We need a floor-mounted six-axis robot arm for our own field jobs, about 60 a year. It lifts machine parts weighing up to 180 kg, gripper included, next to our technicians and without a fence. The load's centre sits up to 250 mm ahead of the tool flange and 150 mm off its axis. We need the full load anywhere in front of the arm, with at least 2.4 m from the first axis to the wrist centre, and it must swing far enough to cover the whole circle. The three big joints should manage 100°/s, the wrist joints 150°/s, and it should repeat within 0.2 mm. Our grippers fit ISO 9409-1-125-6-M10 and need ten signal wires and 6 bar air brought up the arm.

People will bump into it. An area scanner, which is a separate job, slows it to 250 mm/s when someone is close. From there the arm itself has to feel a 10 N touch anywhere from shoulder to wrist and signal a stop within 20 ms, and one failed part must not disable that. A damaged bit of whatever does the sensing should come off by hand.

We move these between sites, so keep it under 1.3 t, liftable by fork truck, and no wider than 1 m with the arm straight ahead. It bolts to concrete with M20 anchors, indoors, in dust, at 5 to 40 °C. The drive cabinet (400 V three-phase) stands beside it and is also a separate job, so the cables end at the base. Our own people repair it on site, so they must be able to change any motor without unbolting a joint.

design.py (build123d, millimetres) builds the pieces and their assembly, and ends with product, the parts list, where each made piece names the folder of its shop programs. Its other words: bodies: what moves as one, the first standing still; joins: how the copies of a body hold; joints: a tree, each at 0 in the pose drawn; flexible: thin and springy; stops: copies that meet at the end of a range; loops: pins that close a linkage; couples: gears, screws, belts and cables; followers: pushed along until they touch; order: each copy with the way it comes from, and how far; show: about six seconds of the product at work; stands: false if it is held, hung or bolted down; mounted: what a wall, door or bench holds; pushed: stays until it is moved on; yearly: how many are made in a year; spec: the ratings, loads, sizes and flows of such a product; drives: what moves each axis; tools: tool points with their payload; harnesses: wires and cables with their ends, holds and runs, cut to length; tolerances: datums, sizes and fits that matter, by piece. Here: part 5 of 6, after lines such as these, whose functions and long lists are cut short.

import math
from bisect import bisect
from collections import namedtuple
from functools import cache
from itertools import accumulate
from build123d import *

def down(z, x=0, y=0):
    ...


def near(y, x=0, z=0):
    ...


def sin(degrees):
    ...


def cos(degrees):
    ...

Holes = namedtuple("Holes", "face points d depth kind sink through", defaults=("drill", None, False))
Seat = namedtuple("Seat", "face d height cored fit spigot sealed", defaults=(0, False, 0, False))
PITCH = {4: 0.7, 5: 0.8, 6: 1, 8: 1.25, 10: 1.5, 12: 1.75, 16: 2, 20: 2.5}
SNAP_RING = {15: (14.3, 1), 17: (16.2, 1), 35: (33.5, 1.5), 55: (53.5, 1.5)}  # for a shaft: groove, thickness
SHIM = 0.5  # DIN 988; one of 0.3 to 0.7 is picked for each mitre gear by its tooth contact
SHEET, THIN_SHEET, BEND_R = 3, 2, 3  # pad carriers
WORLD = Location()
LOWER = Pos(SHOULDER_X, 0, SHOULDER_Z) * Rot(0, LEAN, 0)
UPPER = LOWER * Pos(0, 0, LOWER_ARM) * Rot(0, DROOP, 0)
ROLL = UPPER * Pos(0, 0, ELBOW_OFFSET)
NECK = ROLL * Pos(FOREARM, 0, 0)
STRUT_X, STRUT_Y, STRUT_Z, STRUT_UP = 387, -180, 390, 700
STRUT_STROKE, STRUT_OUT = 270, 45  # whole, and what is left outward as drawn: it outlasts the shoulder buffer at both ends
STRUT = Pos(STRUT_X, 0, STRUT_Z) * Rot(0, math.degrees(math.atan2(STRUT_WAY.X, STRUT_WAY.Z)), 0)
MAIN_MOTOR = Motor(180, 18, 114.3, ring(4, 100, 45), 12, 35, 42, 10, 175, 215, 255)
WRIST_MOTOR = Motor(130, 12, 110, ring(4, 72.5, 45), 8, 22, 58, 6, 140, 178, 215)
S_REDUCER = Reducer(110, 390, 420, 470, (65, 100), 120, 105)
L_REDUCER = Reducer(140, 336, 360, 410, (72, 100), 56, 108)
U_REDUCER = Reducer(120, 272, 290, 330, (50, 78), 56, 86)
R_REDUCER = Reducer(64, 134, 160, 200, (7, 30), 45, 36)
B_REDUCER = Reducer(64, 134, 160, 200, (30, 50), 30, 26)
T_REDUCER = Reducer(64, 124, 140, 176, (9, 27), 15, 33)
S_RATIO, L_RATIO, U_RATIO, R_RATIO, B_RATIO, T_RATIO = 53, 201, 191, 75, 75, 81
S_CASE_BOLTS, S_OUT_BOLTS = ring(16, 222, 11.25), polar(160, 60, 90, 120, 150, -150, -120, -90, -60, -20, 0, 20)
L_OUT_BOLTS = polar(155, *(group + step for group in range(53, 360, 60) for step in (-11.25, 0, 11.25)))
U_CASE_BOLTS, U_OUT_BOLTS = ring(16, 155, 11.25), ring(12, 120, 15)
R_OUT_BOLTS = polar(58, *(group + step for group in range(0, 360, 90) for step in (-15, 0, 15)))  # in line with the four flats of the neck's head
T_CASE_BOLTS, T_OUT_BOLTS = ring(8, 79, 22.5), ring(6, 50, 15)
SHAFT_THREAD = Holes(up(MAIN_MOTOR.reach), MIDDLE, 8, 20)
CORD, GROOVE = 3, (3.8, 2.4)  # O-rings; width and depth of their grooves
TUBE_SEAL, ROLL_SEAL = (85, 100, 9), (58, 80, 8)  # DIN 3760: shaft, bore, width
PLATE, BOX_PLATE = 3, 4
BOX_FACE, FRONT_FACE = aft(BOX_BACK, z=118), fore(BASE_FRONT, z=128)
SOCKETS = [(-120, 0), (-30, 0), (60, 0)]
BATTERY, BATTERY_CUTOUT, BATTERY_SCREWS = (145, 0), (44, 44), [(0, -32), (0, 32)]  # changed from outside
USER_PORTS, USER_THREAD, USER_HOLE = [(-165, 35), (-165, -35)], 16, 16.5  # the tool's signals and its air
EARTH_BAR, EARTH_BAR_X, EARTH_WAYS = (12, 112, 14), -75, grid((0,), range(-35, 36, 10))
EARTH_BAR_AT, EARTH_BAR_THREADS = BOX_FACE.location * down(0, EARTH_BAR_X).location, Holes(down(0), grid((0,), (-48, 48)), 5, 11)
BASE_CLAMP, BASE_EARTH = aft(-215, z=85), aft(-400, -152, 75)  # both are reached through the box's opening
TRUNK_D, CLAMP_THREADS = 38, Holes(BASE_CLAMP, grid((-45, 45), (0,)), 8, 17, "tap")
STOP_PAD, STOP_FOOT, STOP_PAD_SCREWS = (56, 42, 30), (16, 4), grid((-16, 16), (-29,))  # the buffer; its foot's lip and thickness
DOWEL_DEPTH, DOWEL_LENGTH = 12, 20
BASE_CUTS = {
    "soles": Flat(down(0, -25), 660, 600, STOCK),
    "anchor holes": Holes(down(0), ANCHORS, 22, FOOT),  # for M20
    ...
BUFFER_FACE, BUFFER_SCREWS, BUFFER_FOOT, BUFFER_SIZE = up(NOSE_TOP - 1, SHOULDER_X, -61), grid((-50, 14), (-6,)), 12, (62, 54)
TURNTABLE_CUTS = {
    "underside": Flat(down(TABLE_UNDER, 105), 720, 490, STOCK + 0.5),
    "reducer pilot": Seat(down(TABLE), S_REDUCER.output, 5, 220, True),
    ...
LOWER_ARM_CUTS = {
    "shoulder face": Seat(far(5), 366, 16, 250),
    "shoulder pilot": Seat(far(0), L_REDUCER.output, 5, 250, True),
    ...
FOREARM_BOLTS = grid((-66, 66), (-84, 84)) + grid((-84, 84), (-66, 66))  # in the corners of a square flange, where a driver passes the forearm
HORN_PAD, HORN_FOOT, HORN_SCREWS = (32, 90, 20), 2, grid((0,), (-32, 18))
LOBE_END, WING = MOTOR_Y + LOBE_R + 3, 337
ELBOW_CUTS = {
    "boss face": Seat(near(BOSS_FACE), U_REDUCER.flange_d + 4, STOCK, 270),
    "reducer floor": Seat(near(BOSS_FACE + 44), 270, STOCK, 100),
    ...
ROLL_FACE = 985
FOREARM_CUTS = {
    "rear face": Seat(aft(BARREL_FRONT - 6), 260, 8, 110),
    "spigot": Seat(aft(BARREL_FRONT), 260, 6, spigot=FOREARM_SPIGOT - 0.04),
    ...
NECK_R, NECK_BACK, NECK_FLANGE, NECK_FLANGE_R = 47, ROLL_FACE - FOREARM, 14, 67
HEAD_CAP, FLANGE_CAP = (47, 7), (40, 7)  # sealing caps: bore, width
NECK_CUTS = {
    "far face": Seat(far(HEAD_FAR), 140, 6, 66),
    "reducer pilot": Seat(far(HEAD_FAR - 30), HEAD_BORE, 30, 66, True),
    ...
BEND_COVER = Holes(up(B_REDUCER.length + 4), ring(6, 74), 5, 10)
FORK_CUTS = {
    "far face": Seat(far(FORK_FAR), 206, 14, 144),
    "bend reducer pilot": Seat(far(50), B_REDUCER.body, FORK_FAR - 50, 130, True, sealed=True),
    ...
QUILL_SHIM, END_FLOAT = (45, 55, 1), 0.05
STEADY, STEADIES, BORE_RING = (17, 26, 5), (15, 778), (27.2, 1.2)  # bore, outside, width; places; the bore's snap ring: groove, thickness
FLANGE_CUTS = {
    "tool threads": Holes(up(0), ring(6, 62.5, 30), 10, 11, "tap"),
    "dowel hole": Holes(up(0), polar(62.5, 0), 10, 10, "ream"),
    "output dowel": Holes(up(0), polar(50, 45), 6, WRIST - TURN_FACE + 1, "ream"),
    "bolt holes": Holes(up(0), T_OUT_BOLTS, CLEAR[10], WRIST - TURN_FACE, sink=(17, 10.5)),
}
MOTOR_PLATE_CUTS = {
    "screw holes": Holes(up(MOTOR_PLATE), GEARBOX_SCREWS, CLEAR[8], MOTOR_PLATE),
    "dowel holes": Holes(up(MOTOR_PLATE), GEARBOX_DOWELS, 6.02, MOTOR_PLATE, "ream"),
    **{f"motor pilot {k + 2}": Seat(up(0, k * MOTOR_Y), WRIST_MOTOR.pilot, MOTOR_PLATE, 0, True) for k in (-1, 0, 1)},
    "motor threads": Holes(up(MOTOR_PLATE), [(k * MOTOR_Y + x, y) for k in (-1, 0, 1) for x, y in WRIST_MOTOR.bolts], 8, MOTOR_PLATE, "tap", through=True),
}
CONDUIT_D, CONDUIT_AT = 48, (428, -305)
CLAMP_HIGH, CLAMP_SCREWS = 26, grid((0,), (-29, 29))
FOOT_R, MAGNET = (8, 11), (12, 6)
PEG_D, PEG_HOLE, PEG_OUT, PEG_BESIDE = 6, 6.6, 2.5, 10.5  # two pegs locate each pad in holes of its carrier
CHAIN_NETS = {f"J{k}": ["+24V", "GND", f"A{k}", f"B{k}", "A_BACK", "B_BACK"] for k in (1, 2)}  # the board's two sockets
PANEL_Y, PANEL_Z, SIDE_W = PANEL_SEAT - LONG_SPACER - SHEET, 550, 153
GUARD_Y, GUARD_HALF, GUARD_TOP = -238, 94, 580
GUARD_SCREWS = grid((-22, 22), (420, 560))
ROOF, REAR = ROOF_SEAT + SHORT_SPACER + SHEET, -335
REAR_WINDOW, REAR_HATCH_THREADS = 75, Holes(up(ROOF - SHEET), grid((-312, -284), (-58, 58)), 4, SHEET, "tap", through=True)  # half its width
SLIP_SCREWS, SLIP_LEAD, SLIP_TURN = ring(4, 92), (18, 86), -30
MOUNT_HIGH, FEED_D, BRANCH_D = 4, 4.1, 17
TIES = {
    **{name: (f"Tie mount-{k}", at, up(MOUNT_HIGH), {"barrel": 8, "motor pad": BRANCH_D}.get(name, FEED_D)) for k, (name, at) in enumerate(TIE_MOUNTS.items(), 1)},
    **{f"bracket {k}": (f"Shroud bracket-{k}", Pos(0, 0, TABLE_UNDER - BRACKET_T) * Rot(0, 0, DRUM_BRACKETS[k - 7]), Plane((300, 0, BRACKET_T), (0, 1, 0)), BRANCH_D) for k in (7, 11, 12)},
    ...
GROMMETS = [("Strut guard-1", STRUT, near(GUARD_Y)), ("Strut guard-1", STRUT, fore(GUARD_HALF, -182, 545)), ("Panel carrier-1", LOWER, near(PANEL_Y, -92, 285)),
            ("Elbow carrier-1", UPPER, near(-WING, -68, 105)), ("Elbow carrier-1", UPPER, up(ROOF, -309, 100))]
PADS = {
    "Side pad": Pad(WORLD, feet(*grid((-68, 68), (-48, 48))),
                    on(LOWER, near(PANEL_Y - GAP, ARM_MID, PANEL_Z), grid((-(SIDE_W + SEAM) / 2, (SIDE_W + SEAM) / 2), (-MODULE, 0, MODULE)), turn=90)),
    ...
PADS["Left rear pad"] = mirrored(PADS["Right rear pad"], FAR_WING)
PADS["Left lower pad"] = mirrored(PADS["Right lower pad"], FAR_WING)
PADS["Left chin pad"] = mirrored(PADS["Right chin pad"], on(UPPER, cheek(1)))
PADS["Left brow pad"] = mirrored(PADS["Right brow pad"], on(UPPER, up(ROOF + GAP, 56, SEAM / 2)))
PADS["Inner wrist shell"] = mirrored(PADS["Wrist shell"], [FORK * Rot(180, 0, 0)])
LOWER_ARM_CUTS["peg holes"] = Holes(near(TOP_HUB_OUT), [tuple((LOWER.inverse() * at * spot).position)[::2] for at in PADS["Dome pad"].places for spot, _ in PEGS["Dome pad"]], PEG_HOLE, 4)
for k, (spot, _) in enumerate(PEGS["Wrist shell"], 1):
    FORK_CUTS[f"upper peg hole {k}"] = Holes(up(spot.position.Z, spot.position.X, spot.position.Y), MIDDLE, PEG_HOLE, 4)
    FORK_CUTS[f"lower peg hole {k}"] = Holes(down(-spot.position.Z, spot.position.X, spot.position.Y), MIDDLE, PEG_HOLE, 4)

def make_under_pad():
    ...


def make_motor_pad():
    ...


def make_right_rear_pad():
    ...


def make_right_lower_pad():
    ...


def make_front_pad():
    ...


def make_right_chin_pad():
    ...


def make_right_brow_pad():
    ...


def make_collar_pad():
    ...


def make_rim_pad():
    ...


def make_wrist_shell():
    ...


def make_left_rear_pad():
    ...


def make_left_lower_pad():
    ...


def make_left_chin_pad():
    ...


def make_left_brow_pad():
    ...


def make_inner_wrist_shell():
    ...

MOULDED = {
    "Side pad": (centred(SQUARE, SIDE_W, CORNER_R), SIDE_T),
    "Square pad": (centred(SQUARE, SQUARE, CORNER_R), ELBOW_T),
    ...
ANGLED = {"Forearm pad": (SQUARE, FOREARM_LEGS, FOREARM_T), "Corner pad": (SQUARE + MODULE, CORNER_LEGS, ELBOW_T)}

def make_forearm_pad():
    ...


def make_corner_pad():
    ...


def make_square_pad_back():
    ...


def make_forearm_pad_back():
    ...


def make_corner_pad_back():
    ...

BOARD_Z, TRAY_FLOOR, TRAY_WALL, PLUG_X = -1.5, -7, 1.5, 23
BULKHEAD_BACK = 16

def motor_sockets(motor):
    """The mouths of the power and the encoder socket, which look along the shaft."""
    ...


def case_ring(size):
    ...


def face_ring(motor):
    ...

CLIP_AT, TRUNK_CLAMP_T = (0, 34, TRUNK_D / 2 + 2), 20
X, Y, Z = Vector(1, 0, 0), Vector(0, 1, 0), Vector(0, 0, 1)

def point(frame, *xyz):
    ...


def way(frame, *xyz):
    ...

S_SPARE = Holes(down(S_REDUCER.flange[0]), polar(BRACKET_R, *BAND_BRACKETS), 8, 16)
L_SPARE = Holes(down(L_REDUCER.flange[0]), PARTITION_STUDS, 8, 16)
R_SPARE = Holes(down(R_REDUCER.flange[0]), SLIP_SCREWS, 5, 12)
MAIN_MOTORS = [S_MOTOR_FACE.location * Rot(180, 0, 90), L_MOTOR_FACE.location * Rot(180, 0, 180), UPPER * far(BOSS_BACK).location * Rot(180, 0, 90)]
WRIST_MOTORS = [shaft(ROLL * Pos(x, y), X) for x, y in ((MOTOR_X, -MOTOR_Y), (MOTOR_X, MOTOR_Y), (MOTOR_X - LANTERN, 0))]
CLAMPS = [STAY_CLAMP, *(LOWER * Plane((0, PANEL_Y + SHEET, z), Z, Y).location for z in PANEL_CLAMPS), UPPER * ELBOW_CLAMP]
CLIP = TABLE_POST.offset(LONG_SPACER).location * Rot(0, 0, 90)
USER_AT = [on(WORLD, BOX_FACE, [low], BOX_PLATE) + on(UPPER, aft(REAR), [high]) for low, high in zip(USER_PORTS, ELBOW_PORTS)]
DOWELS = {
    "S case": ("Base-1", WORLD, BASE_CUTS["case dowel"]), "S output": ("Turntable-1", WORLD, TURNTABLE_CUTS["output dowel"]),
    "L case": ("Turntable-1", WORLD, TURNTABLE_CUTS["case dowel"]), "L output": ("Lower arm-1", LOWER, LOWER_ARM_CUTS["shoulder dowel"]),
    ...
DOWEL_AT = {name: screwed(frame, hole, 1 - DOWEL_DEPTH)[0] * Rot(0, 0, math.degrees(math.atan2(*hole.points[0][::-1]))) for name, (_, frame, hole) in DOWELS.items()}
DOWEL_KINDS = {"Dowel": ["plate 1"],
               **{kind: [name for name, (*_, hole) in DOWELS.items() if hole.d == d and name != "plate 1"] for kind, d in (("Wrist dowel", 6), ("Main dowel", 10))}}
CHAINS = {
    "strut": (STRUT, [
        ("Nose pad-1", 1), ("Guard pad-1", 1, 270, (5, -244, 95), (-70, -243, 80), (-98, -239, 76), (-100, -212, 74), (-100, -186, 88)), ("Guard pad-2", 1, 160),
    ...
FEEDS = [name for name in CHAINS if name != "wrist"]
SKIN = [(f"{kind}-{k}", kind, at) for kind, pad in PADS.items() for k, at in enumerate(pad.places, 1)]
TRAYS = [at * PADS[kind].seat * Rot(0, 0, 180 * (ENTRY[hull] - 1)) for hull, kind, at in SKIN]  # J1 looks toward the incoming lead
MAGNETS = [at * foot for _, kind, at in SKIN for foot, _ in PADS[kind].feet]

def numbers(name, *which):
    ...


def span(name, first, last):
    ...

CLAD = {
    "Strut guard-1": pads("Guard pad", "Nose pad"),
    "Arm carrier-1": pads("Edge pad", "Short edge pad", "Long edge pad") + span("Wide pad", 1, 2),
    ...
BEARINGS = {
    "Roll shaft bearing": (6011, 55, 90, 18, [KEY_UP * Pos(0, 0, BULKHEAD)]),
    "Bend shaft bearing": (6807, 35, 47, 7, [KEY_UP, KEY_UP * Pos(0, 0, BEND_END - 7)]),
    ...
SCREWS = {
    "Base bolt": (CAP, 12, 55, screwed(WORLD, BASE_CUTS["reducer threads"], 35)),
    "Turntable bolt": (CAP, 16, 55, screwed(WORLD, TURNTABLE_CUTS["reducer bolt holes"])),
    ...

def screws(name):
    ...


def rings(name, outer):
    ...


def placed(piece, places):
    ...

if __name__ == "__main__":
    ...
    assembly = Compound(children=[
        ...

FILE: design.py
        *placed(make_square_pad_back(), PADS["Square pad"].places),  # Square pad back
        *placed(make_corner_pad(), PADS["Corner pad"].places),  # Corner pad
        *placed(make_corner_pad_back(), PADS["Corner pad"].places),  # Corner pad back
        *placed(make_right_rear_pad(), PADS["Right rear pad"].places),  # Right rear pad
        *placed(make_right_lower_pad(), PADS["Right lower pad"].places),  # Right lower pad
        *placed(make_front_pad(), PADS["Front pad"].places),  # Front pad
        *placed(make_right_chin_pad(), PADS["Right chin pad"].places),  # Right chin pad
        *placed(make_right_brow_pad(), PADS["Right brow pad"].places),  # Right brow pad
        *placed(make_motor_pad(), PADS["Motor pad"].places),  # Motor pad
        *placed(make_rim_pad(), PADS["Rim pad"].places),  # Rim pad
        *placed(make_under_pad(), PADS["Under pad"].places),  # Under pad
        *placed(make_forearm_pad(), PADS["Forearm pad"].places),  # Forearm pad
        *placed(make_forearm_pad_back(), PADS["Forearm pad"].places),  # Forearm pad back
        *placed(make_collar_pad(), PADS["Collar pad"].places),  # Collar pad
        *placed(make_wrist_shell(), PADS["Wrist shell"].places),  # Wrist shell
        *placed(make_left_rear_pad(), PADS["Left rear pad"].places),  # Left rear pad
        *placed(make_left_lower_pad(), PADS["Left lower pad"].places),  # Left lower pad
        *placed(make_left_chin_pad(), PADS["Left chin pad"].places),  # Left chin pad
        *placed(make_left_brow_pad(), PADS["Left brow pad"].places),  # Left brow pad
        *placed(make_inner_wrist_shell(), PADS["Inner wrist shell"].places),  # Inner wrist shell
        *rings("Roll shaft bearing", False),  # Roll shaft bearing inner ring
        *rings("Roll shaft bearing", True),  # Roll shaft bearing outer ring
        *rings("Bend shaft bearing", False),  # Bend shaft bearing inner ring
        *rings("Bend shaft bearing", True),  # Bend shaft bearing outer ring
        *rings("Quill bearing", False),  # Quill bearing inner ring
        *rings("Quill bearing", True),  # Quill bearing outer ring
        *rings("Turn shaft bearing", False),  # Turn shaft bearing inner ring
        *rings("Turn shaft bearing", True),  # Turn shaft bearing outer ring
        *rings("Cross bearing", False),  # Cross bearing inner ring
        *rings("Cross bearing", True),  # Cross bearing outer ring
        *rings("Fork bearing", False),  # Fork bearing inner ring
        *rings("Fork bearing", True),  # Fork bearing outer ring
        *screws("Base bolt"),  # Base bolt
        *screws("Turntable bolt"),  # Turntable bolt
        *screws("Main motor bolt"),  # Main motor bolt
        *screws("Pinion screw"),  # Pinion screw
        *screws("Cheek bolt"),  # Cheek bolt
        *screws("Shoulder bolt"),  # Shoulder bolt
        *screws("Elbow bolt"),  # Elbow bolt
        *screws("Boss bolt"),  # Boss bolt
        *screws("Pin bolt"),  # Pin bolt
        *screws("Forearm bolt"),  # Forearm bolt
        *screws("Gearbox screw"),  # Gearbox screw
        *screws("Wrist motor screw"),  # Wrist motor screw
        *screws("Lantern screw"),  # Lantern screw
        *screws("Retainer screw"),  # Retainer screw
        *screws("Roll case screw"),  # Roll case screw
        *screws("Neck screw"),  # Neck screw
        *screws("Bend case screw"),  # Bend case screw
        *screws("Head bolt"),  # Head bolt
        *screws("Bend cover screw"),  # Bend cover screw
        *screws("Trunnion screw"),  # Trunnion screw
        *screws("Cartridge screw"),  # Cartridge screw
        *screws("Gear cover screw"),  # Gear cover screw
        *screws("Turn case screw"),  # Turn case screw
        *screws("Flange bolt"),  # Flange bolt
        *screws("Box screw"),  # Box screw
        *screws("Front cover screw"),  # Front cover screw
        *screws("Socket screw"),  # Socket screw
        *screws("Battery screw"),  # Battery screw
        *screws("Port screw"),  # Port screw
        *screws("Bracket screw"),  # Bracket screw
        *screws("Shroud screw"),  # Shroud screw
        *screws("Stay screw"),  # Stay screw
        *screws("Buffer screw"),  # Buffer screw
        *screws("Clip screw"),  # Clip screw
        *screws("Post screw"),  # Post screw
        *screws("Partition screw"),  # Partition screw
        *screws("Panel screw"),  # Panel screw
        *screws("Roof screw"),  # Roof screw
        *screws("Arm carrier screw"),  # Arm carrier screw
        *screws("Strut guard screw"),  # Strut guard screw
        *screws("Motor guard screw"),  # Motor guard screw
        *screws("Forearm carrier screw"),  # Forearm carrier screw
        *screws("Clamp screw"),  # Clamp screw
        *screws("Slip ring screw"),  # Slip ring screw
        *screws("Earth screw"),  # Earth screw
        *screws("Wing screw"),  # Wing screw
        *screws("Guard post screw"),  # Guard post screw
        *screws("Shroud post stud"),  # Shroud post stud
        *screws("Shroud post screw"),  # Shroud post screw
        *screws("Grease plug"),  # Grease plug
        *screws("Drain plug"),  # Drain plug
        *screws("Block screw"),  # Block screw
        *screws("Stop buffer screw"),  # Stop buffer screw
        *screws("Elbow buffer screw"),  # Elbow buffer screw
        *screws("Hatch screw"),  # Hatch screw
        *screws("Earth bar screw"),  # Earth bar screw
    ])

# ---------------------------------------------------------------- the product


def every(*names):
    return [copy for name in names for copy in span(name, 1, len(SCREWS[name][3]))]


def made(material, finish, *names):
    return {name: {"folder": name.lower().replace(" ", "_"), "material": material, "finish": finish} for name in names}


def tapped(*holes):
    return [{"male": False, "d": h.d, "pitch": PITCH[h.d], "from": point(h.face.location, x, y, 0), "to": point(h.face.location, x, y, -h.depth)} for h in holes if h for x, y in h.points]


def positioned(cuts, zone):
    """The true position of the pilots and dowel holes that locate a link."""
    bored_true = [cut for title, cut in cuts.items() if "dowel" in title or "pilot" in title and "motor" not in title]
    return {"features": [{"at": point(cut.face.location, *spot), "d": cut.d, "position": zone} for cut in bored_true
                         for spot in ([(0, 0, cut.height / 2)] if isinstance(cut, Seat) else [(*p, -cut.depth / 2) for p in cut.points])]}


def motor_pieces(size, name, grams, thread=None):
    return {f"{size} {part}": {"bought": name, "material": "steel", "finish": finish, "grams": round(share * grams), **({"threads": tapped(thread)} if thread and part == "rotor" else {})}
            for part, finish, share in (("stator", "black paint", 0.66), ("rotor", "steel", 0.22), ("brake", "blackened steel", 0.1), ("encoder", "#c0281e plastic", 0.02))}


def o_ring(middle):
    return {"bought": f"O-ring NBR {middle - CORD:.0f} x {CORD}", "material": "rubber NBR", "finish": "black rubber"}


def reducer_pieces(axis, size, name, grams, out_threads=None, spare=None):
    unit = {"bought": name, "material": "steel", "finish": "steel"}
    return {f"{axis} reducer case": {**unit, "finish": "blackened steel", "grams": grams[0], "threads": tapped(spare)},
            f"{axis} reducer output": {**unit, "grams": grams[1], "threads": tapped(out_threads and Holes(down(0), *out_threads, 2.2 * out_threads[1]))},
            f"{axis} main bearing": {**unit, "finish": "chrome", "grams": grams[2]}, f"{axis} reducer input": {**unit, "grams": grams[3]},
            f"{axis} lip seal": {**unit, "material": "rubber NBR", "finish": "black rubber"}, f"{axis} case O-ring": o_ring(case_ring(size))}


MOTORS = {axis: ("Main" if k < 3 else "Wrist", k % 3 + 1) for k, axis in enumerate("SLURBT")}


def stator(size, k):
    return [f"{size} {part}-{k}" for part in ("motor O-ring", "stator", "brake", "encoder")]


def motor(size, k):
    return [*stator(size, k), f"{size} rotor-{k}"]


def case(axis):
    return [f"{axis} case O-ring-1", f"{axis} reducer case-1", f"{axis} lip seal-1", *span(f"{axis} main bearing", 1, 2)]


def reducer(axis):
    return [*case(axis), f"{axis} reducer output-1", f"{axis} reducer input-1"]


def inner(name, *which):
    return numbers(f"{name} bearing inner ring", *which)


def outer(name, *which):
    return numbers(f"{name} bearing outer ring", *which)


def bearing(name, k):
    return inner(name, k) + outer(name, k)


def put(copies, frame=WORLD, direction=Z, travel=60):
    return {"put": [copies] if isinstance(copies, str) else copies, "from": way(frame, direction), "travel": travel}


def fasten(name, first=1, last=None):
    _, _, length, places = SCREWS[name]
    return put(span(name, first, last or len(places)), places[first - 1], Z, length + 2)


def beside(copies, frame, points, travel):
    """Screws and washers round a limb are brought up from its side; a straight driver then passes along the limb."""
    return [{"put": [copy], "path": [[v * travel for v in way(frame, X)], [v * 150 for v in way(frame, 0, *spot)]]} for copy, spot in zip(copies, points)]


def bench(name, first, *steps):
    return {"group": name, "steps": [{"put": [first] if isinstance(first, str) else first}, *steps]}


def sealed(name, unit, *steps):
    """A motor or reducer gets its O-ring on the bench."""
    return bench(name, unit[1:], {"put": unit[:1], "in_place": "opened"}, *steps)


def grommets(carrier):
    return [put(f"Grommet-{k}", frame * plane.location, Z, 10) for k, (owner, frame, plane) in enumerate(GROMMETS, 1) if owner == carrier]


def dowels(*names):
    return [f"{kind}-{group.index(name) + 1}" for name in names for kind, group in DOWEL_KINDS.items() if name in group]


def dowelled(name):
    return put(dowels(name), DOWEL_AT[name], Z, 15)


def plugs(first, last):
    return [fasten("Grease plug", k, k) for k in range(first, last + 1)]


def sprung(copy):
    return {"put": [copy], "in_place": "opened"}


Fitted = namedtuple("Fitted", "hull back tray board magnets at seat")
FITTED = {}
for number, (hull, kind, place) in enumerate(SKIN, 1):
    count = sum(len(pad.magnets) for pad in FITTED.values())
    FITTED[hull] = Fitted(hull, hull.replace("-", " back-") if kind in {**MOULDED, **ANGLED} else hull, f"Sensor tray-{number}", f"Sensor board-{number}",
                          span("Magnet", count + 1, count + len(PADS[kind].feet)), place, TRAYS[number - 1])


def cladding(*carriers):
    return [copy for carrier in carriers for pad in map(FITTED.get, CLAD[carrier]) for copy in dict.fromkeys([pad.hull, pad.back, pad.tray, pad.board, *pad.magnets])]


def magnet_place(magnet):
    return MAGNETS[int(magnet.split("-")[1]) - 1]


def pad_joins(carrier, pad):
    def steel(magnet):
        x, y, _ = (UPPER.inverse() * magnet_place(magnet)).position
        if carrier == "Elbow carrier-1" and x < REAR + 1 and abs(y) < REAR_WINDOW:
            return "Rear hatch-1"
        if carrier == "Elbow carrier-1" and y > WING + 1:
            return "Side hatch-1"
        under = (ROLL.inverse() * magnet_place(magnet)).position.Z < 0
        return "Forearm carrier-2" if carrier == "Forearm carrier-1" and under else carrier

    return [[pad.board, pad.tray, "glue"], [pad.tray, pad.back, "glue"], *([[pad.hull, pad.back, "weld"]] if pad.back != pad.hull else []),  # all three airtight; a hot-plate weld
            *(join for magnet in pad.magnets for join in ([magnet, pad.back, "glue"], [magnet, steel(magnet), "magnet"]))]


SLANTED = {**dict.fromkeys(ANGLED, Y + Z), "Collar pad": X + Y}  # these come in aslant, then drop onto their pegs


def clad(*chains):
    """Each pad is built on the bench, then set on its carrier."""
    steps = []
    for pad in (FITTED[hull] for chain in chains for hull, *_ in CHAINS[chain][1]):
        kind, sides = pad.hull.split("-")[0], {}
        for magnet in pad.magnets:
            sides.setdefault(tuple(way(magnet_place(magnet), -Z)), []).append(magnet)
        steps += [bench(f"sensor of {pad.hull}", pad.tray, put(pad.board, pad.seat, Z, 20)),
                  bench(f"whole {pad.hull}", pad.back, *([put(pad.hull, pad.at, Y + Z if kind in ANGLED else Z)] if pad.back != pad.hull else []),
                        *(put(magnets, WORLD, side, 10) for side, magnets in sides.items()), put(f"@sensor of {pad.hull}", pad.seat, -Z, 15)),
                  {"put": [f"@whole {pad.hull}"], "path": [[0, -45, 0], [-600, 0, 0]]} if kind == "Dome pad" else
                  {"put": [f"@whole {pad.hull}"], "path": [[v * (PEG_OUT + 0.5) for v in way(pad.at, Z)], [v * 100 for v in way(pad.at, SLANTED[kind])]]} if kind in SLANTED else
                  put(f"@whole {pad.hull}", pad.at, Z, 160 if "shell" in kind else 100)]
    return steps


def hinge(name, parent, child, frame, axis, limits=None):
    return {"name": name, "type": "hinge", "on": parent, "moves": child, "at": point(frame, 0, 0, 0), "axis": way(frame, axis), **({"range": limits} if limits else {})}


def geared(follows, drive, ratio, *between):
    return {"follows": follows, "drive": drive, "ratio": ratio, "between": list(between)}


def reduced(follows, axis, ratio, turning="output"):
    return {**geared(follows, axis, ratio, f"{axis} reducer input-1", f"{axis} reducer {turning}-1"), "unit": True}


# ---------------------------------------------------------------- wiring
# The cabinet holds the breaker, a fuse for each rail, the six servo amplifiers, the brake outputs and the safety inputs; its stop circuit cuts the amplifiers.
#   Socket-1: a screened cable to each motor, with 400 V three-phase from its amplifier (20 A to axes 1 to 3, 7 A to axes 4 to 6, three times that for seconds),
#             and 24 V, 1 A to its brake. Earth comes in on the socket's frame, which makes first and breaks last, and goes to the earth bar;
#             from there to the base, and with each cable's screen to the leading third contact of its motor's plug
#   Socket-2: a screened cable to each encoder, with 5 V, 0.15 A, a serial pair, and the battery's 3.6 V that keep its turn count
#   Socket-3: a cable in its own 600 V jacket to each of seven chains of pads, with 24 V, 0.5 A (fused at 1 A) and two stop lines, out and back;
#             a touched pad opens both lines, and an end plug in the last pad turns them back
#   Tool socket-1 and Air union-1: twelve cores of 24 V, 0.5 A and a 6 mm air line at 6 bar to the elbow, where the tool's own leads start

MOTOR_CORES = {"U": "red", "V": "white", "PE": "green-yellow", "BRAKE+": "yellow 0.5 mm2", "BRAKE-": "brown 0.5 mm2", "W": "blue"}  # as on the 5 + PE insert
ENCODER_CORES = {"+5V": "red", "0V": "black", "DATA+": "blue", "DATA-": "white"}
BACKUP = {"BAT+": "yellow", "BAT-": "brown"}
TOOL_COLOURS = ("brown", "blue", "white", "green", "pink", "yellow", "black", "grey", "red", "violet", "orange", "white")
CHAIN_COLOURS = ("brown", "blue", "white", "black", "grey", "pink")
TRUNK, LEAD, CONDUIT = "sleeve", "grey sleeve", "conduit 36"
S_LOOP = [[-130, -50, 70], [-60, -140, 55], [60, -160, 52], [145, -90, 52], [125, -10, 62], [40, 5, 105]]
BRANCHES = {"S": (144, 165), "L": (144, 198), "U": (144, 190), "R": (125, 170), "B": (140, 180), "T": (190, 220)}  # to the power and the encoder plug
LEAD_OFF, LEAD_R, M23_LONG = {"S": 0.5 * X - Y, "L": -X - 1.7 * Z, "U": Vector(way(UPPER, -4, 0, 3))}, 72, 64  # the main motors' power leads bend this way, on this radius


def via(frame, *points):
    return [point(frame, *p) if isinstance(p, tuple) else p for p in points]


def hold(frame, at, along, **how):
    return {**how, "at": point(frame, *at), "along": way(frame, along)}


def tied(name):
    copy, frame, plane, bundle = TIES[name]
    return hold(frame * plane.location, (0, 0, bundle / 2 + 0.3), X, tie=copy)


def plug(copy, kind, frame, at, out, **more):
    return {"on": copy, "by": kind, "at": point(frame, *at), "out": way(frame, out), **more}


def pad_plug(hull, socket):
    return {"board": FITTED[hull].board, "ref": f"J{socket}", "keyed": "the lead's length: it reaches only the socket that faces it"}


def lead_out(hull, socket):
    return point(FITTED[hull].seat, (2 * socket - 3) * (PLUG_X + 14), 0, -4)


def chain_wires(start, start_socket, end, end_socket, first=1):
    """Six wires from one end to the other; a socket of 0 takes the other's nets."""
    nets = zip(CHAIN_NETS[f"J{start_socket or end_socket}"], CHAIN_NETS[f"J{end_socket or start_socket}"], CHAIN_COLOURS)
    return [[a if a == b else f"{a}>{b}", f"{start}.{first + k}", f"{end}.{k + 1}", f"AWG26 PTFE {colour}", 0.5 if k < 2 else 0.02] for k, (a, b, colour) in enumerate(nets)]


def links():
    """The lead from each pad to the next is plugged to the first on the bench."""
    for frame, stops in CHAINS.values():
        for (before, *_), (hull, _, length, *points) in zip(stops, stops[1:]):
            yield {"name": f"Lead to {hull}", "after": f"@sensor of {before}", "ends": {"a": pad_plug(before, 2), "b": pad_plug(hull, 1)},
                   "holds": {name: tied(name) for name in points if name in TIES},
                   "runs": [{"via": ["a", length, lead_out(before, 2), *via(frame, *points), lead_out(hull, 1), "b"], "cover": LEAD}],
                   "wires": chain_wires("a", 2, "b", 1)}


def end_plugs():
    """A plug in the last pad of each chain, whose two splices join each stop line to its return."""
    for name, link in {"strut": "strut tube", "panel": "lower arm", "arm": "lower arm", "near": "upper arm", "far": "upper arm", "forearm": "upper arm", "wrist": "fork"}.items():
        pad = FITTED[CHAINS[name][1][-1][0]]
        yield {"name": f"End plug of the {name} chain", "after": f"@sensor of {pad.hull}",
               "ends": {"a": pad_plug(pad.hull, 2), "tip": hold(pad.seat, (PLUG_X + 18, 0, -4), X, by="splice", body=link)},
               "runs": [["a", 17, "tip"]],
               "wires": [[f"{CHAIN_NETS['J2'][k]}>{'AB'[k % 2]}", f"a.{k + 1}", f"tip.{k % 2 + 1}", f"AWG26 PTFE {CHAIN_COLOURS[k]}", 0.02] for k in range(2, 6)]}


def run(cover, *stops):
    return {"via": list(stops), "cover": cover}


def feed(name, *stops):
    return run(LEAD, *stops, lead_out(CHAINS[name][1][0][0], 1), name)


def lead_arc(axis):
    """Points along the quarter turn from a main motor's breakout to its power plug."""
    at, side = MAIN_MOTORS["SLU".index(axis)], LEAD_OFF[axis].normalized()
    out = Vector(way(at, Z))
    start = Vector(point(at, *motor_sockets(MAIN_MOTOR)[0])) + out * (M23_LONG + 15)
    spots = [start + (out * sin(a) + side * (1 - cos(a))) * LEAD_R for a in range(90, -1, -15)]
    return [point(WORLD, *spot) for spot in (spots[0] + side * 15, *spots)]

def arm_harness():
    ends = {name: plug("Connector plate-1", "heavy-duty 42", BOX_FACE.location, (*SOCKETS[k], BOX_PLATE - 30), -Z, drawn=f"Socket-{k + 1}", fitted_in_place=True, keyed="coding pins", amps=amps, mm2=mm2)
            for k, (name, amps, mm2) in enumerate((("power", 40, 6), ("signal", 10, 2.5), ("skin", 10, 2.5)))}
    ends["battery"] = plug("Encoder battery-1", "Micro-Fit 2x6", BOX_FACE.location, (*BATTERY, BOX_PLATE - 28), -Z, row=[0, 0, 1])
    ends["earth"] = plug("Earth screw-1", "ring M8", BASE_EARTH.location, (0, 0, 0), -X, row=[-1, 0, 0])
    for k in (1, 2):
        ends[f"tool {k}"] = plug(("Connector plate-1", "Elbow carrier-1")[k - 1], "M12 12", USER_AT[0][k - 1], (0, 0, -BULKHEAD_BACK), -Z, drawn=f"Tool socket-{k}", fitted_in_place=True)
        ends[f"air {k}"] = plug(f"Air union-{k}", "fitting", USER_AT[1][k - 1], (0, 0, -BULKHEAD_BACK), -Z)
    ends["frame"] = plug("Socket-1", "ferrule", BOX_FACE.location, (SOCKETS[0][0], 48, BOX_PLATE - 30), -Z)
    ends["bar"] = plug("Earth bar-1", "ferrule", EARTH_BAR_AT, (0, 0, EARTH_BAR[2]), Z, pins={str(k): point(EARTH_BAR_AT, *spot, EARTH_BAR[2]) for k, spot in enumerate(EARTH_WAYS, 1)})
    ends["jackets"] = hold(WORLD, (-330, 25, 92), Y - 1.2 * X, by="strip")
    wires = [["PE", "frame.1", "bar.1", "6 mm2 flex green-yellow", 0], ["PE", "bar.8", "earth.1", "6 mm2 flex green-yellow", 0]]
    cables = [{"kind": "12x0.14 robot cable PTFE", "d": 5.3, "from": "tool 1", "to": "tool 2", "cores": [[f"TOOL{pin}", str(pin), str(pin), colour, 0.5] for pin, colour in enumerate(TOOL_COLOURS, 1)]},
              {"kind": "PU hose 6x4", "d": 6, "from": "air 1", "to": "air 2"}]
    for k, ((axis, (size, number)), at) in enumerate(zip(MOTORS.items(), MAIN_MOTORS + WRIST_MOTORS)):
        sizes, kind, mm2, amps, d = (MAIN_MOTOR, "M23 6", 4, 20, 11.7) if size == "Main" else (WRIST_MOTOR, "M17 6", 1.5, 7, 8.5)
        for name, by, mouth in zip(("power", "encoder"), (kind, "M12 8"), motor_sockets(sizes)):
            ends[f"{axis} {name}"] = plug(f"{size} stator-{number}", by, at, mouth, Z, keyed="the branch's length and its label")
        cores, contacts = [], iter(range(6 * k + 1, 6 * k + 6))
        for pin, (net, colour) in enumerate(MOTOR_CORES.items(), 1):
            name, load, start = ("PE", 0, f"bar.{k + 2}") if net == "PE" else (f"{axis}_{net}", 1 if "BRAKE" in net else amps, f"power.{next(contacts)}")
            cores.append([name, str(6 * k + pin), str(pin), colour, load])
            wires.append([name, start, f"jackets.{6 * k + pin}", f"{0.5 if 'BRAKE' in net else mm2} mm2 PTFE 600 V {colour.split()[0]}", load])
        cables.append({"kind": f"6x{mm2} screened robot cable PTFE 600 V", "d": d, "from": "jackets", "to": f"{axis} power", "cores": cores})
        cables.append({"kind": "6x0.25 screened robot cable PTFE", "d": 5.1, "from": "signal", "to": f"{axis} encoder",
                       "cores": [[f"{axis}_{net}", str(6 * k + pin), str(pin), colour, 0.15 if pin < 3 else 0.01] for pin, (net, colour) in enumerate({**ENCODER_CORES, **BACKUP}.items(), 1)]})
        wires += [[f"{axis}_{net}", f"battery.{2 * k + pin}", f"signal.{6 * k + 4 + pin}", f"AWG26 PTFE {colour}", 0.001] for pin, (net, colour) in enumerate(BACKUP.items(), 1)]
    for k, name in enumerate(FEEDS):
        ends[name] = pad_plug(CHAINS[name][1][0][0], 1)
        cables.append({"kind": "6x0.14 robot cable PTFE 600 V", "d": FEED_D, "from": "skin", "to": name,
                       "cores": [[net, str(6 * k + pin), str(pin), colour, 0.5 if pin < 3 else 0.02] for pin, (net, colour) in enumerate(zip(CHAIN_NETS["J1"], CHAIN_COLOURS), 1)]})
    holds = {
        "clip 1": hold(BASE_CLAMP.location, (0, 0, TRUNK_CLAMP_T / 2), Z, by="Trunk clamp-1", after="Trunk clamp-1"), "clip 2": hold(CLIP, CLIP_AT, X, by="Harness clip-1"),
        **{f"clamp {k}": hold(at, (0, 0, CLAMP_HIGH), X, by=f"Conduit clamp-{k}") for k, at in enumerate(CLAMPS, 1)},
        "cores": hold(WORLD, (-365, 58, 102), Y - 1.2 * X),
        "box": hold(WORLD, (-265, 0, 85), X), "table": hold(CLIP * Pos(-37, 0), CLIP_AT, X), **{axis: hold(WORLD, lead_arc(axis)[0], side) for axis, side in LEAD_OFF.items()},
        "arm branch": hold(LOWER, (0, PANEL_Y + SHEET + CLAMP_HIGH, 600), Z), "post": hold(LOWER, (79, -225, 880), Y, tie="Long spacer-5"),
        "R": hold(UPPER, (-40, -225, 420), Y + 0.4 * X), "T": hold(UPPER, (-22, -75, 428), Y), "B": hold(UPPER, (-22, 55, 428), Y),
        **{name: tied(name) for name in TIES if name not in ("guard", "cover", "neck")},
    }
    runs = [
        ["power", 110, "cores"], ["frame", 140, "cores"], ["bar", 130, "cores"], ["cores", 51, "jackets"], ["jackets", 72, "box"],
        run("ties", "signal", 240, [-360, 10, 165], "box"), run("ties", "skin", 250, [-360, -60, 165], "box"), run(TRUNK, "battery", 300, [-380, -130, 170], [-330, -70, 120], "box"),
        ["tool 1", 320, [-380, 160, 160], [-330, 70, 130], "box"], ["air 1", 310, [-380, 160, 60], [-330, 70, 50], "box"], ["box", 220, [-370, -40, 70], "earth"],
        # Between the two clamps the cables lie loose, without a sleeve, in a loop that winds and unwinds with the first axis
        ["box", 40, "clip 1", 1150, *S_LOOP, [0, 0, 200], [0, 0, 350], [-2, -35, 450], "clip 2", 37, "table"],
        run(TRUNK, "table", 272, [-22, -240, 455], [-80, -240, 390], "S"),
        ["R", 385, *via(UPPER, (-70, -275, 405), (-170, -285, 300)), "tool 2"], ["R", 380, *via(UPPER, (-75, -265, 415), (-180, -245, 300)), "air 2"],
        run(TRUNK, "table", 360, [-30, -260, 430], [-110, -280, 325], "bracket 7", 210, "motor pad", 192, "bracket 12", 152, "bracket 11", 495, [-80, 285, 335], [30, 280, 380], [125, 225, 465], "L"),
        feed("strut", "table", 350, [40, -205, 460], [130, -140, 370], "nose", 125, [318, -122, 368], "eye", 160, [347, -176, 383], [350, -205, 380], [372, -226, 381], *via(STRUT, (0, -236, -2), "web", 95, (14, -243, -46))),
        run(TRUNK, "table", 415, [-5, -250, 445], [40, -300, 378], [120, -305, 372], "clamp 1"),
        run(CONDUIT, "clamp 1", 645, [305, -290, 620], [385, -268, 790], "clamp 2", 201, "arm branch", 201, "clamp 3", 636, *via(LOWER, (5, -280, 1120)), "clamp 4"),
        feed("panel", "arm branch", *via(LOWER, 210, (-40, -275, 520), "panel tie", 200, (-58, -282, 320), (-78, -282, 285), (-92, -294, 285))),
        feed("arm", "arm branch", *via(LOWER, 330, (40, -270, 700), (75, -270, 840), "post", 450, (110, -180, 850), (142, -150, 775), (142, -20, 772), (139, 19, 774), (110, 23, 774))),
        run(TRUNK, "clamp 4", *via(UPPER, 210, (-80, -296, 370), "R", 95, "near roof", 60, "T", 132, "B", 81, "far roof", 535, (-55, 240, 385), (-130, 240, 270), (-150, 150, 205)), "U"),
        *(run(TRUNK, axis, length, *(lead_arc(axis)[1:] if axis in LEAD_OFF else []), f"{axis} power") for axis, (length, _) in BRANCHES.items()),
        *(run(TRUNK, axis, length, f"{axis} encoder") for axis, (_, length) in BRANCHES.items()),
        feed("near", "R", 440, *via(UPPER, (-30, -290, 380), (-10, -315, 250), (-45, -318, 135), (-68, -326, 108), (-68, -338, 105))),
        feed("far", "B", 385, *via(UPPER, (-60, 90, 425), (-250, 70, 425), (-303, 80, 425), (-311, 100, 442))),
        run(LEAD, "T", 360, *via(UPPER, (30, -45, 415), (180, -68, 385)), "barrel"), feed("forearm", "barrel", 225, *via(ROLL, (370, -100, 48))),
        feed("collar", "barrel", *via(ROLL, 250, (370, -38, 99), "sleeve 1", 204, "sleeve 2", 204, "sleeve 3", 225, (935, -30, 102), (975, -2, 104), (1005, 0, 104), (1021, -6, 99))),
    ]
    return {"name": "Arm", "after": "Forearm carrier-2", "ends": ends, "holds": holds, "runs": runs, "wires": wires, "cables": cables}


def wrist_harnesses():
    yield {"name": "Lead to the slip ring", "after": "Collar carrier-1",
           "ends": {"a": pad_plug("Collar pad-1", 2), "b": plug("Slip ring stator-1", "JST GH 6", ROLL, (ROLL_FACE + NECK_FLANGE, *SLIP_LEAD), X, row=way(ROLL, 0, 0.5, 1))},
           "runs": [run(LEAD, "a", 62, point(ROLL, 1020, 12, 80), "b")], "wires": chain_wires("a", 2, "b", 0)}
    rotor = ROLL * Rot(SLIP_TURN, 0, 0)
    yield {"name": "Lead across the wrist", "after": "Tie mount-3",
           "ends": {"a": plug("Slip ring rotor-1", "JST GH 6", rotor, (1005, -67.5, 0), Y, row=way(rotor, Z)), "b": pad_plug("Wrist shell-1", 1)},
           "holds": {"neck": tied("neck"), "cover": tied("cover")},
           "runs": [run(LEAD, "a", 105, "neck", 228, *via(NECK, (-99, -70, 0), (-92, -104, 0), (-50, -120, 0)), "cover", 92, "b")], "wires": chain_wires("a", 0, "b", 1)}


GREY, BLUE, WHITE = "#5a6478 paint", "#003c8c paint", "#f0f4fa plastic"
BALANCER = f"gas spring balancer 30 kN, 36 kN pushed in, {STRUT_STROKE} stroke, with bushed eyes and a charging valve"
BULKHEAD_THREAD = [{"male": True, "d": USER_THREAD, "pitch": 1.5, "from": [0, 0, 0], "to": [0, 0, -BULKHEAD_BACK]}]
PAINTED_HEADS = {"Shroud screw": BLUE, "Shroud post screw": BLUE, "Partition screw": BLUE, "Box screw": GREY, "Front cover screw": GREY, "Shoulder bolt": GREY}

product = {
    "name": "Six-axis arm with safety skin",
    "yearly": 60,
    "pieces": {
        **made("ductile iron", GREY, "Base", "Turntable", "Lower arm", "Elbow housing", "Wrist neck", "Wrist fork"),
        **made("aluminium A356", GREY, "Forearm"),
        **made("aluminium 6061-T6", "aluminium", "Motor plate", "Motor lantern", "Long spacer", "Short spacer", "Post"),
        **made("case-hardening steel 16MnCr5", "steel", "Centre gear", "Turn pinion", "Motor gear", "Roll gear", "Bend gear", "Side gear", "Small bevel", "Large bevel", "Quill bevel"),
        **made("alloy steel 42CrMo4", "steel", "Roll shaft", "Bend shaft", "Turn shaft", "Quill", "Cross shaft", "Coupling", "Spline sleeve", "Trunnion", "Cartridge", "Strut pin"),
        **made("alloy steel 42CrMo4", "blackened steel", "Tool flange", "Stop dog", "Stop slider"),
        **made("steel C45", "blackened steel", "Cable tube"),
        **made("bearing steel 100Cr6", "steel", "Spindle"),
        **made("mild steel S235", GREY, "Connector plate", "Front cover", "Gear cover", "Bend cover", "Port cover"),
        **made("structural steel S355", "zinc steel", "Bearing retainer", "Shroud bracket", "Conduit stay"),
        **made("structural steel S355", GREY, "Strut guard", "Arm carrier", "Panel carrier", "Elbow carrier", "Motor guard", "Motor guard rim", "Forearm carrier", "Collar carrier"),
        **made("aluminium 5052-H32", BLUE, "Shroud band", "Near shroud", "Far shroud", "Shroud lid", "Shroud hood", "Partition"),
        **made("PA12", WHITE, "Shroud block", *(kind for kind in PADS if kind not in {**MOULDED, **ANGLED})),
        **made("TPU", WHITE, *(kind + part for kind in {**MOULDED, **ANGLED} for part in ("", " back"))),
        **made("ABS", WHITE, "Sensor tray"),
        **made("FR4", "green plastic", "Sensor board"),
        **made("structural steel S355", GREY, "Pin cap", "Rear hatch", "Side hatch"),
        **motor_pieces("Main", "AC servo motor 400 V, 32 N m at 20 A, 4000 rpm, with 24 V brake and absolute encoder", 24000, SHAFT_THREAD),
        **motor_pieces("Wrist", "AC servo motor 400 V, 11.5 N m at 7 A, 4000 rpm, with 24 V brake and absolute encoder", 10500),
        "Main motor O-ring": o_ring(face_ring(MAIN_MOTOR)),
        "Wrist motor O-ring": o_ring(face_ring(WRIST_MOTOR)),
        **reducer_pieces("S", S_REDUCER, f"hollow cycloidal reducer 4500 N m, {S_RATIO}:1", (22000, 60000, 1200, 3600), (S_OUT_BOLTS, 16), S_SPARE),
        **reducer_pieces("L", L_REDUCER, f"cycloidal reducer 7000 N m, {L_RATIO}:1", (17500, 79000, 1300, 2500), (L_OUT_BOLTS, 16), L_SPARE),
        **reducer_pieces("U", U_REDUCER, f"cycloidal reducer 4900 N m, {U_RATIO}:1", (9400, 43500, 900, 2100), (U_OUT_BOLTS, 16)),
        **reducer_pieces("R", R_REDUCER, f"hollow cycloidal reducer 1000 N m, {R_RATIO}:1", (4200, 5400, 240, 430), (R_OUT_BOLTS, 8), R_SPARE),
        **reducer_pieces("B", B_REDUCER, f"cycloidal reducer 1000 N m, {B_RATIO}:1", (4200, 5400, 240, 430), spare=BEND_COVER),
        **reducer_pieces("T", T_REDUCER, f"cycloidal reducer 620 N m, {T_RATIO}:1", (2300, 5100, 220, 135), (T_OUT_BOLTS, 10)),
        "Strut tube": {"bought": BALANCER, "material": "steel", "finish": GREY, "grams": 16000,
                       "threads": tapped(Holes(near(GUARD_Y + SHEET - STRUT_Y), GUARD_SCREWS, 6, 14))},
        "Strut rod": {"bought": BALANCER, "material": "steel", "finish": "chrome", "grams": 5500},
        "Slip ring stator": {"bought": "pancake slip ring, 6 ways 2 A, bore 134", "material": "aluminium", "finish": BLUE, "grams": 600},
        "Slip ring rotor": {"bought": "pancake slip ring, 6 ways 2 A, bore 134", "material": "plastic", "finish": "black plastic", "grams": 80},
        "Socket": {"bought": "heavy-duty panel connector size 24B, 690 V, modular, 42 ways and a leading earth contact on its frame", "material": "zinc", "finish": "grey paint", "grams": 220},
        "Earth bar": {"bought": "earth terminal bar, 8 ways to 10 mm2", "material": "brass", "finish": "brass", "grams": 145, "threads": tapped(EARTH_BAR_THREADS)},
        "Encoder battery": {"bought": "encoder backup battery pack 3.6 V, primary cells with 1 A fuse and diode", "material": "plastic", "finish": "black plastic", "grams": 110},
        "Tool socket": {"bought": "panel socket M12, 12 ways, with M16 x 1.5 mounting thread", "material": "brass", "finish": "chrome", "grams": 20, "threads": BULKHEAD_THREAD},
        "Air union": {"bought": "push-in bulkhead union for 6 mm hose, M16 x 1.5", "material": "brass", "finish": "chrome", "grams": 25, "threads": BULKHEAD_THREAD},
        "Stop bolt": {"bought": "shoulder screw ISO 7379 20 x 30, M16", "material": "steel", "finish": "blackened steel",
                      "threads": [{"male": True, "d": 16, "pitch": PITCH[16], "from": [0, 0, 0], "to": [0, 0, -22]}]},
        "Stop buffer": {"bought": "polyurethane stop buffer {} x {} x {}, 95 Shore A, on a steel foot".format(*STOP_PAD), "material": "steel", "finish": "black rubber", "grams": 175},
        "Elbow buffer": {"bought": "polyurethane stop buffer {} x {} x {}, 95 Shore A, on a steel foot".format(*HORN_PAD), "material": "steel", "finish": "black rubber", "grams": 100},
        **{name: {"bought": "rotary shaft seal DIN 3760 A {} x {} x {}".format(*size), "material": "rubber FKM", "finish": "black rubber"} for name, size in (("Tube seal", TUBE_SEAL), ("Roll seal", ROLL_SEAL))},
        **{name: {"bought": "rubber-covered sealing cap {} x {}".format(*size), "material": "rubber NBR", "finish": "black rubber"} for name, size in (("Head cap", HEAD_CAP), ("Flange cap", FLANGE_CAP))},
        "Shoulder buffer": {"bought": "polyurethane stop buffer 170 x {} x {}, 95 Shore A, on a steel foot".format(*BUFFER_SIZE), "material": "steel", "finish": "black rubber", "grams": 1300},
        "Bumper": {"bought": "self-adhesive polyurethane bumper 76 x 10", "material": "rubber", "finish": "#003c8c plastic", "grams": 60},
        "Conduit clamp": {"bought": f"conduit clamp {CONDUIT_D} with a hinged lid and M6 inserts", "material": "PA6", "finish": "black plastic", "grams": 45, "threads": tapped(Holes(down(0), CLAMP_SCREWS, 6, 13))},
        "Harness clip": {"bought": f"cushioned P-clip {TRUNK_D}", "material": "steel", "finish": "zinc steel", "grams": 50},
        "Trunk clamp": {"bought": f"split flange cable clamp {TRUNK_D}", "material": "PA6", "finish": "black plastic", "grams": 110},
        "Grommet": {"bought": "push-in grommet for a 20 hole in 3 sheet, bore 15", "material": "rubber EPDM", "finish": "black rubber"},
        "Tie mount": {"bought": "bonded cable tie mount 19 x 19", "material": "PA6", "finish": "black plastic"},
        "Large key": {"bought": "parallel key DIN 6885 A 6x6x14", "material": "steel", "finish": "steel", "grams": 4},
        "Small key": {"bought": "parallel key DIN 6885 A 5x5x16", "material": "steel", "finish": "steel", "grams": 3},
        "Quill key": {"bought": "parallel key DIN 6885 A 8x7x18", "material": "steel", "finish": "steel", "grams": 7},
        **{f"{name} snap ring": {"bought": f"snap ring for a {d} shaft, {SNAP_RING[d][1]} thick", "material": "spring steel", "finish": "blackened steel", "flexible": True}
           for name, d in (("Small", 15), ("Turn", 17), ("Bend", 35), ("Roll", 55))},
        "Bore snap ring": {"bought": f"snap ring for a {STEADY[1]} bore, {BORE_RING[1]} thick", "material": "spring steel", "finish": "blackened steel", "flexible": True},
        "Small shim": {"bought": f"shim ring DIN 988 15x21x{SHIM}", "material": "steel", "finish": "steel"},
        "Large shim": {"bought": f"shim ring DIN 988 30x42x{SHIM}", "material": "steel", "finish": "steel"},
        "Quill shim": {"bought": "shim ring DIN 988 {}x{}x{}".format(*QUILL_SHIM), "material": "steel", "finish": "steel"},
        "Needle bearing": {"bought": "drawn cup needle bearing HK 1512, 15 x 21 x 12", "material": "steel", "finish": "steel", "grams": 11},
        "Thrust bearing": {"bought": "needle thrust bearing AXK 1528 with its two washers, 15 x 28 x 4", "material": "steel", "finish": "steel", "grams": 10},
        "Forearm washer": {"bought": "ISO7089 M12"},
        "Bulkhead nut": {"bought": f"ISO4035 M{USER_THREAD}x1.5"},
        **{name: {"bought": f"diamond locating pin {d} x {DOWEL_LENGTH}, hardened and ground, shank m6", "material": "steel", "finish": "steel"} for name, d in (("Main dowel", 10), ("Wrist dowel", 6))},
        "Dowel": {"bought": f"ISO2338 6x{DOWEL_LENGTH}"},
        "Magnet": {"bought": f"MAGNET {MAGNET[0]}x{MAGNET[1]}"},
        **{f"{name} {part} ring": {"bought": f"BEARING {kind}"} if bore < 25 else {"bought": f"ball bearing {kind}-2RS, {bore} x {outside} x {width}", "material": "steel", "finish": "steel"}
           for name, (kind, bore, outside, width, _) in BEARINGS.items() for part in ("inner", "outer")},
        **{name: {"bought": f"{standard}{d}x{length}", **({"finish": PAINTED_HEADS[name]} if name in PAINTED_HEADS else {})} for name, (standard, d, length, _) in SCREWS.items()},
    },
    "bodies": {
        "base": ["Base-1"],
        "stop slider": ["Stop slider-1", *span("Stop buffer", 1, 2), *every("Stop buffer screw")],
        "turntable": ["Turntable-1", "S reducer output-1", "Cable tube-1", *stator("Main", 1), *stator("Main", 2), *span("Main motor bolt", 1, 8), *case("L"), "Shoulder buffer-1",
                      "Strut pin-1", "Pin cap-1", "Pin bolt-1", *span("Shroud bracket", 7, 12), *span("Bracket screw", 7, 12), *span("Shroud screw", 7, 12), "Near shroud-1", "Far shroud-1",
                      "Shroud lid-1", "Shroud hood-1", "Partition-1", "Shroud block-1", "Conduit stay-1", "Conduit clamp-1", *span("Clamp screw", 1, 2), "Harness clip-1", *numbers("Tie mount", 1, 2, 6), "Long spacer-1",
                      *span("Short spacer", 1, 3), *span("Post", 1, 2), *span("Grease plug", 1, 4), "Stop dog-1", *dowels("S output", "L case"),
                      *every("Turntable bolt", "Cheek bolt", "Stay screw", "Buffer screw", "Post screw", "Partition screw", "Block screw", "Shroud post stud", "Shroud post screw")],
        "S input": ["S reducer input-1", "Centre gear-1", "Tube seal-1"],
        "S rotor": ["Main rotor-1", "Turn pinion-1", "Pinion screw-1"],
        "lower arm": ["Lower arm-1", "L reducer output-1", "U reducer output-1", *span("Port cover", 1, 2), "Strut pin-2", "Pin cap-2", "Pin bolt-2", "Arm carrier-1", "Panel carrier-1", "Grommet-3",
                      *span("Long spacer", 2, 5), *span("Conduit clamp", 2, 3), *span("Clamp screw", 3, 6), *every("Shoulder bolt", "Elbow bolt", "Port screw", "Panel screw", "Arm carrier screw"),
                      *dowels("L output", "U output"), *cladding("Arm carrier-1", "Lower arm-1", "Panel carrier-1")],
        "L rotor": ["Main rotor-2", "L reducer input-1"],
        "strut tube": ["Strut tube-1", "Strut guard-1", *span("Grommet", 1, 2), *every("Strut guard screw"), *cladding("Strut guard-1")],
        "strut rod": ["Strut rod-1"],
        "upper arm": ["Elbow housing-1", "Forearm-1", *case("U"), *case("R"), *stator("Main", 3), *span("Main motor bolt", 9, 12), "Motor plate-1", "Motor lantern-1",
                      *stator("Wrist", 1), *stator("Wrist", 2), *stator("Wrist", 3), "Bearing retainer-1", *outer("Roll shaft", 1), "Elbow carrier-1", "Motor guard-1", "Motor guard rim-1",
                      *span("Bumper", 1, 2), *span("Forearm carrier", 1, 2), "Slip ring stator-1", "Collar carrier-1", "Tie mount-4", *span("Short spacer", 4, 6), "Conduit clamp-4", *span("Clamp screw", 7, 8),
                      "Long spacer-6", *span("Post", 3, 4), *span("Grommet", 4, 5), *span("Grease plug", 5, 10), *dowels("U case", "forearm", "plate 1", "plate 2", "R case"),
                      "Rear hatch-1", "Side hatch-1", *every("Hatch screw", "Elbow buffer screw"),
                      *span("Elbow buffer", 1, 2), *span("Forearm washer", 1, len(FOREARM_BOLTS)), "Roll seal-1", "Tool socket-2", "Air union-2", *numbers("Bulkhead nut", 2, 4),
                      *every("Boss bolt", "Forearm bolt", "Gearbox screw", "Wrist motor screw", "Lantern screw", "Retainer screw", "Roll case screw", "Roof screw", "Motor guard screw",
                             "Forearm carrier screw", "Slip ring screw", "Wing screw", "Guard post screw"), *cladding("Motor guard rim-1", "Elbow carrier-1", "Forearm carrier-1", "Collar carrier-1")],
        "U rotor": ["Main rotor-3", "U reducer input-1"],
        "neck": ["Wrist neck-1", "R reducer output-1", "B reducer output-1", "Trunnion-1", "Slip ring rotor-1", "Tie mount-5", *outer("Quill", 1, 2), *outer("Cross", 1, 2), *inner("Fork", 1),
                 "Quill shim-1", "Head cap-1", *span("Grease plug", 11, 12), *dowels("R output", "B output"), *every("Neck screw", "Head bolt", "Trunnion screw")],
        "R shaft": ["Roll shaft-1", "R reducer input-1", "Roll gear-1", "Large key-1", "Roll snap ring-1", *inner("Roll shaft", 1), *outer("Bend shaft", 1, 2)],
        "R rotor": ["Wrist rotor-1", "Motor gear-1"],
        "fork": ["Wrist fork-1", *case("B"), *case("T"), "Cartridge-1", "Gear cover-1", "Tie mount-3", *outer("Cross", 3, 4), *outer("Fork", 1),
                 "Bend cover-1", *span("Grease plug", 13, 16), *dowels("B case", "T case"),
                 *every("Bend case screw", "Bend cover screw", "Cartridge screw", "Gear cover screw", "Turn case screw"), *cladding("Wrist fork-1")],
        "B input": ["B reducer input-1", "Large bevel-1", "Large shim-2", "Quill key-2"],
        "B shaft": ["Quill-1", "Bend shaft-1", "Bend gear-1", "Quill bevel-1", "Small key-7", "Quill key-1", "Large shim-1", *span("Bend snap ring", 1, 2), *span("Needle bearing", 1, 2),
                    *inner("Quill", 1, 2), *inner("Bend shaft", 1, 2), *outer("Turn shaft", 1, 2), "Bore snap ring-1"],
        "B rotor": ["Wrist rotor-2", "Motor gear-2"],
        "flange": ["Tool flange-1", "T reducer output-1", "Flange cap-1", *dowels("T output"), *every("Flange bolt")],
        "T input": ["T reducer input-1", "Small bevel-4", "Small shim-4", "Small key-6"],
        "T lay shaft": ["Cross shaft-2", "Small bevel-3", "Side gear-2", *span("Small key", 4, 5), *numbers("Small shim", 3, 6), "Small snap ring-3", *inner("Cross", 3, 4)],
        "T cross shaft": ["Cross shaft-1", "Small bevel-2", "Side gear-1", *span("Small key", 2, 3), *numbers("Small shim", 2, 5), "Small snap ring-2", *inner("Cross", 1, 2)],
        "T rotor": ["Spindle-1", "Spline sleeve-1", "Turn shaft-1", "Coupling-1", "Wrist rotor-3", "Small bevel-1", "Small key-1", *numbers("Small shim", 1, 7), "Small snap ring-1", "Thrust bearing-1",
                    *inner("Turn shaft", 1, 2), "Turn snap ring-1"],
    },
    "joins": [
        *([a, b, "press"] for a, b in (
            ("Centre gear-1", "S reducer input-1"), ("Cable tube-1", "Turntable-1"), ("Stop dog-1", "Turntable-1"),
            ("Needle bearing-1", "Quill-1"), ("Needle bearing-2", "Quill-1"),
            ("Roll gear-1", "Roll shaft-1"), ("Bend gear-1", "Bend shaft-1"), ("Quill bevel-1", "Quill-1"),
            ("Large bevel-1", "B reducer input-1"), ("Small bevel-1", "Spindle-1"), ("Small bevel-2", "Cross shaft-1"), ("Small bevel-3", "Cross shaft-2"),
            ("Small bevel-4", "T reducer input-1"),
            ("Tube seal-1", "S reducer input-1"), ("Tube seal-2", "Base-1"), ("Strut pin-1", "Turntable-1"), ("Strut pin-2", "Lower arm-1"),
            ("Roll seal-1", "Forearm-1"), ("Head cap-1", "Wrist neck-1"), ("Flange cap-1", "Tool flange-1"))),
        *([hub, seat, "glue"] for hub, seat in (
            ("Motor gear-1", "Wrist rotor-1"), ("Motor gear-2", "Wrist rotor-2"), ("Coupling-1", "Wrist rotor-3"), ("Side gear-1", "Cross shaft-1"), ("Side gear-2", "Cross shaft-2"))),
        *([*dowels(name), host, "press"] for name, (host, *_) in DOWELS.items()),
        *([copy, seat, "press"] for name, which, journal, housing in (
            ("Roll shaft", (1,), "Roll shaft-1", "Elbow housing-1"), ("Fork", (1,), "Trunnion-1", "Wrist fork-1"))
          for copies, seat in ((inner(name, *which), journal), (outer(name, *which), housing)) for copy in copies),
        # The bend shaft's outer rings are set in retaining compound, and those of turn shaft, quill and cross shafts slide in, so that the bearings keep their clearance
        *([copy, seat, how] for copies, seat, how in ((inner("Bend shaft", 1, 2), "Bend shaft-1", "press"), (outer("Bend shaft", 1, 2), "Roll shaft-1", "glue"),
                                                      (inner("Turn shaft", 1, 2), "Turn shaft-1", "press"), (inner("Quill", 1, 2), "Quill-1", "press"),
                                                      (inner("Cross", 1, 2), "Cross shaft-1", "press"), (inner("Cross", 3, 4), "Cross shaft-2", "press")) for copy in copies),
        ["Shroud lid-1", "Near shroud-1", "weld"], ["Shroud hood-1", "Far shroud-1", "weld"], ["Motor guard rim-1", "Motor guard-1", "weld"],  # TIG, stitched
        *([f"Tie mount-{k}", f"{piece}-1", "glue"] for k, piece in enumerate(("Turntable", "Turntable", "Gear cover", "Elbow housing", "Wrist neck", "Turntable"), 1)),
        *([bumper, "Motor guard-1", "glue"] for bumper in span("Bumper", 1, 2)), ["Slip ring rotor-1", "Wrist neck-1", "glue"],
        *(join for carrier, hulls in CLAD.items() for hull in hulls for join in pad_joins(carrier, FITTED[hull])),
    ],
    "tolerances": {name: positioned(cuts, zone) for name, cuts, zone in (
        ("Base", BASE_CUTS, 0.1), ("Turntable", TURNTABLE_CUTS, 0.12), ("Lower arm", LOWER_ARM_CUTS, 0.16), ("Elbow housing", ELBOW_CUTS, 0.12), ("Motor plate", MOTOR_PLATE_CUTS, 0.08),
        ("Forearm", FOREARM_CUTS, 0.12), ("Wrist neck", NECK_CUTS, 0.08), ("Wrist fork", FORK_CUTS, 0.08), ("Tool flange", FLANGE_CUTS, 0.08))},
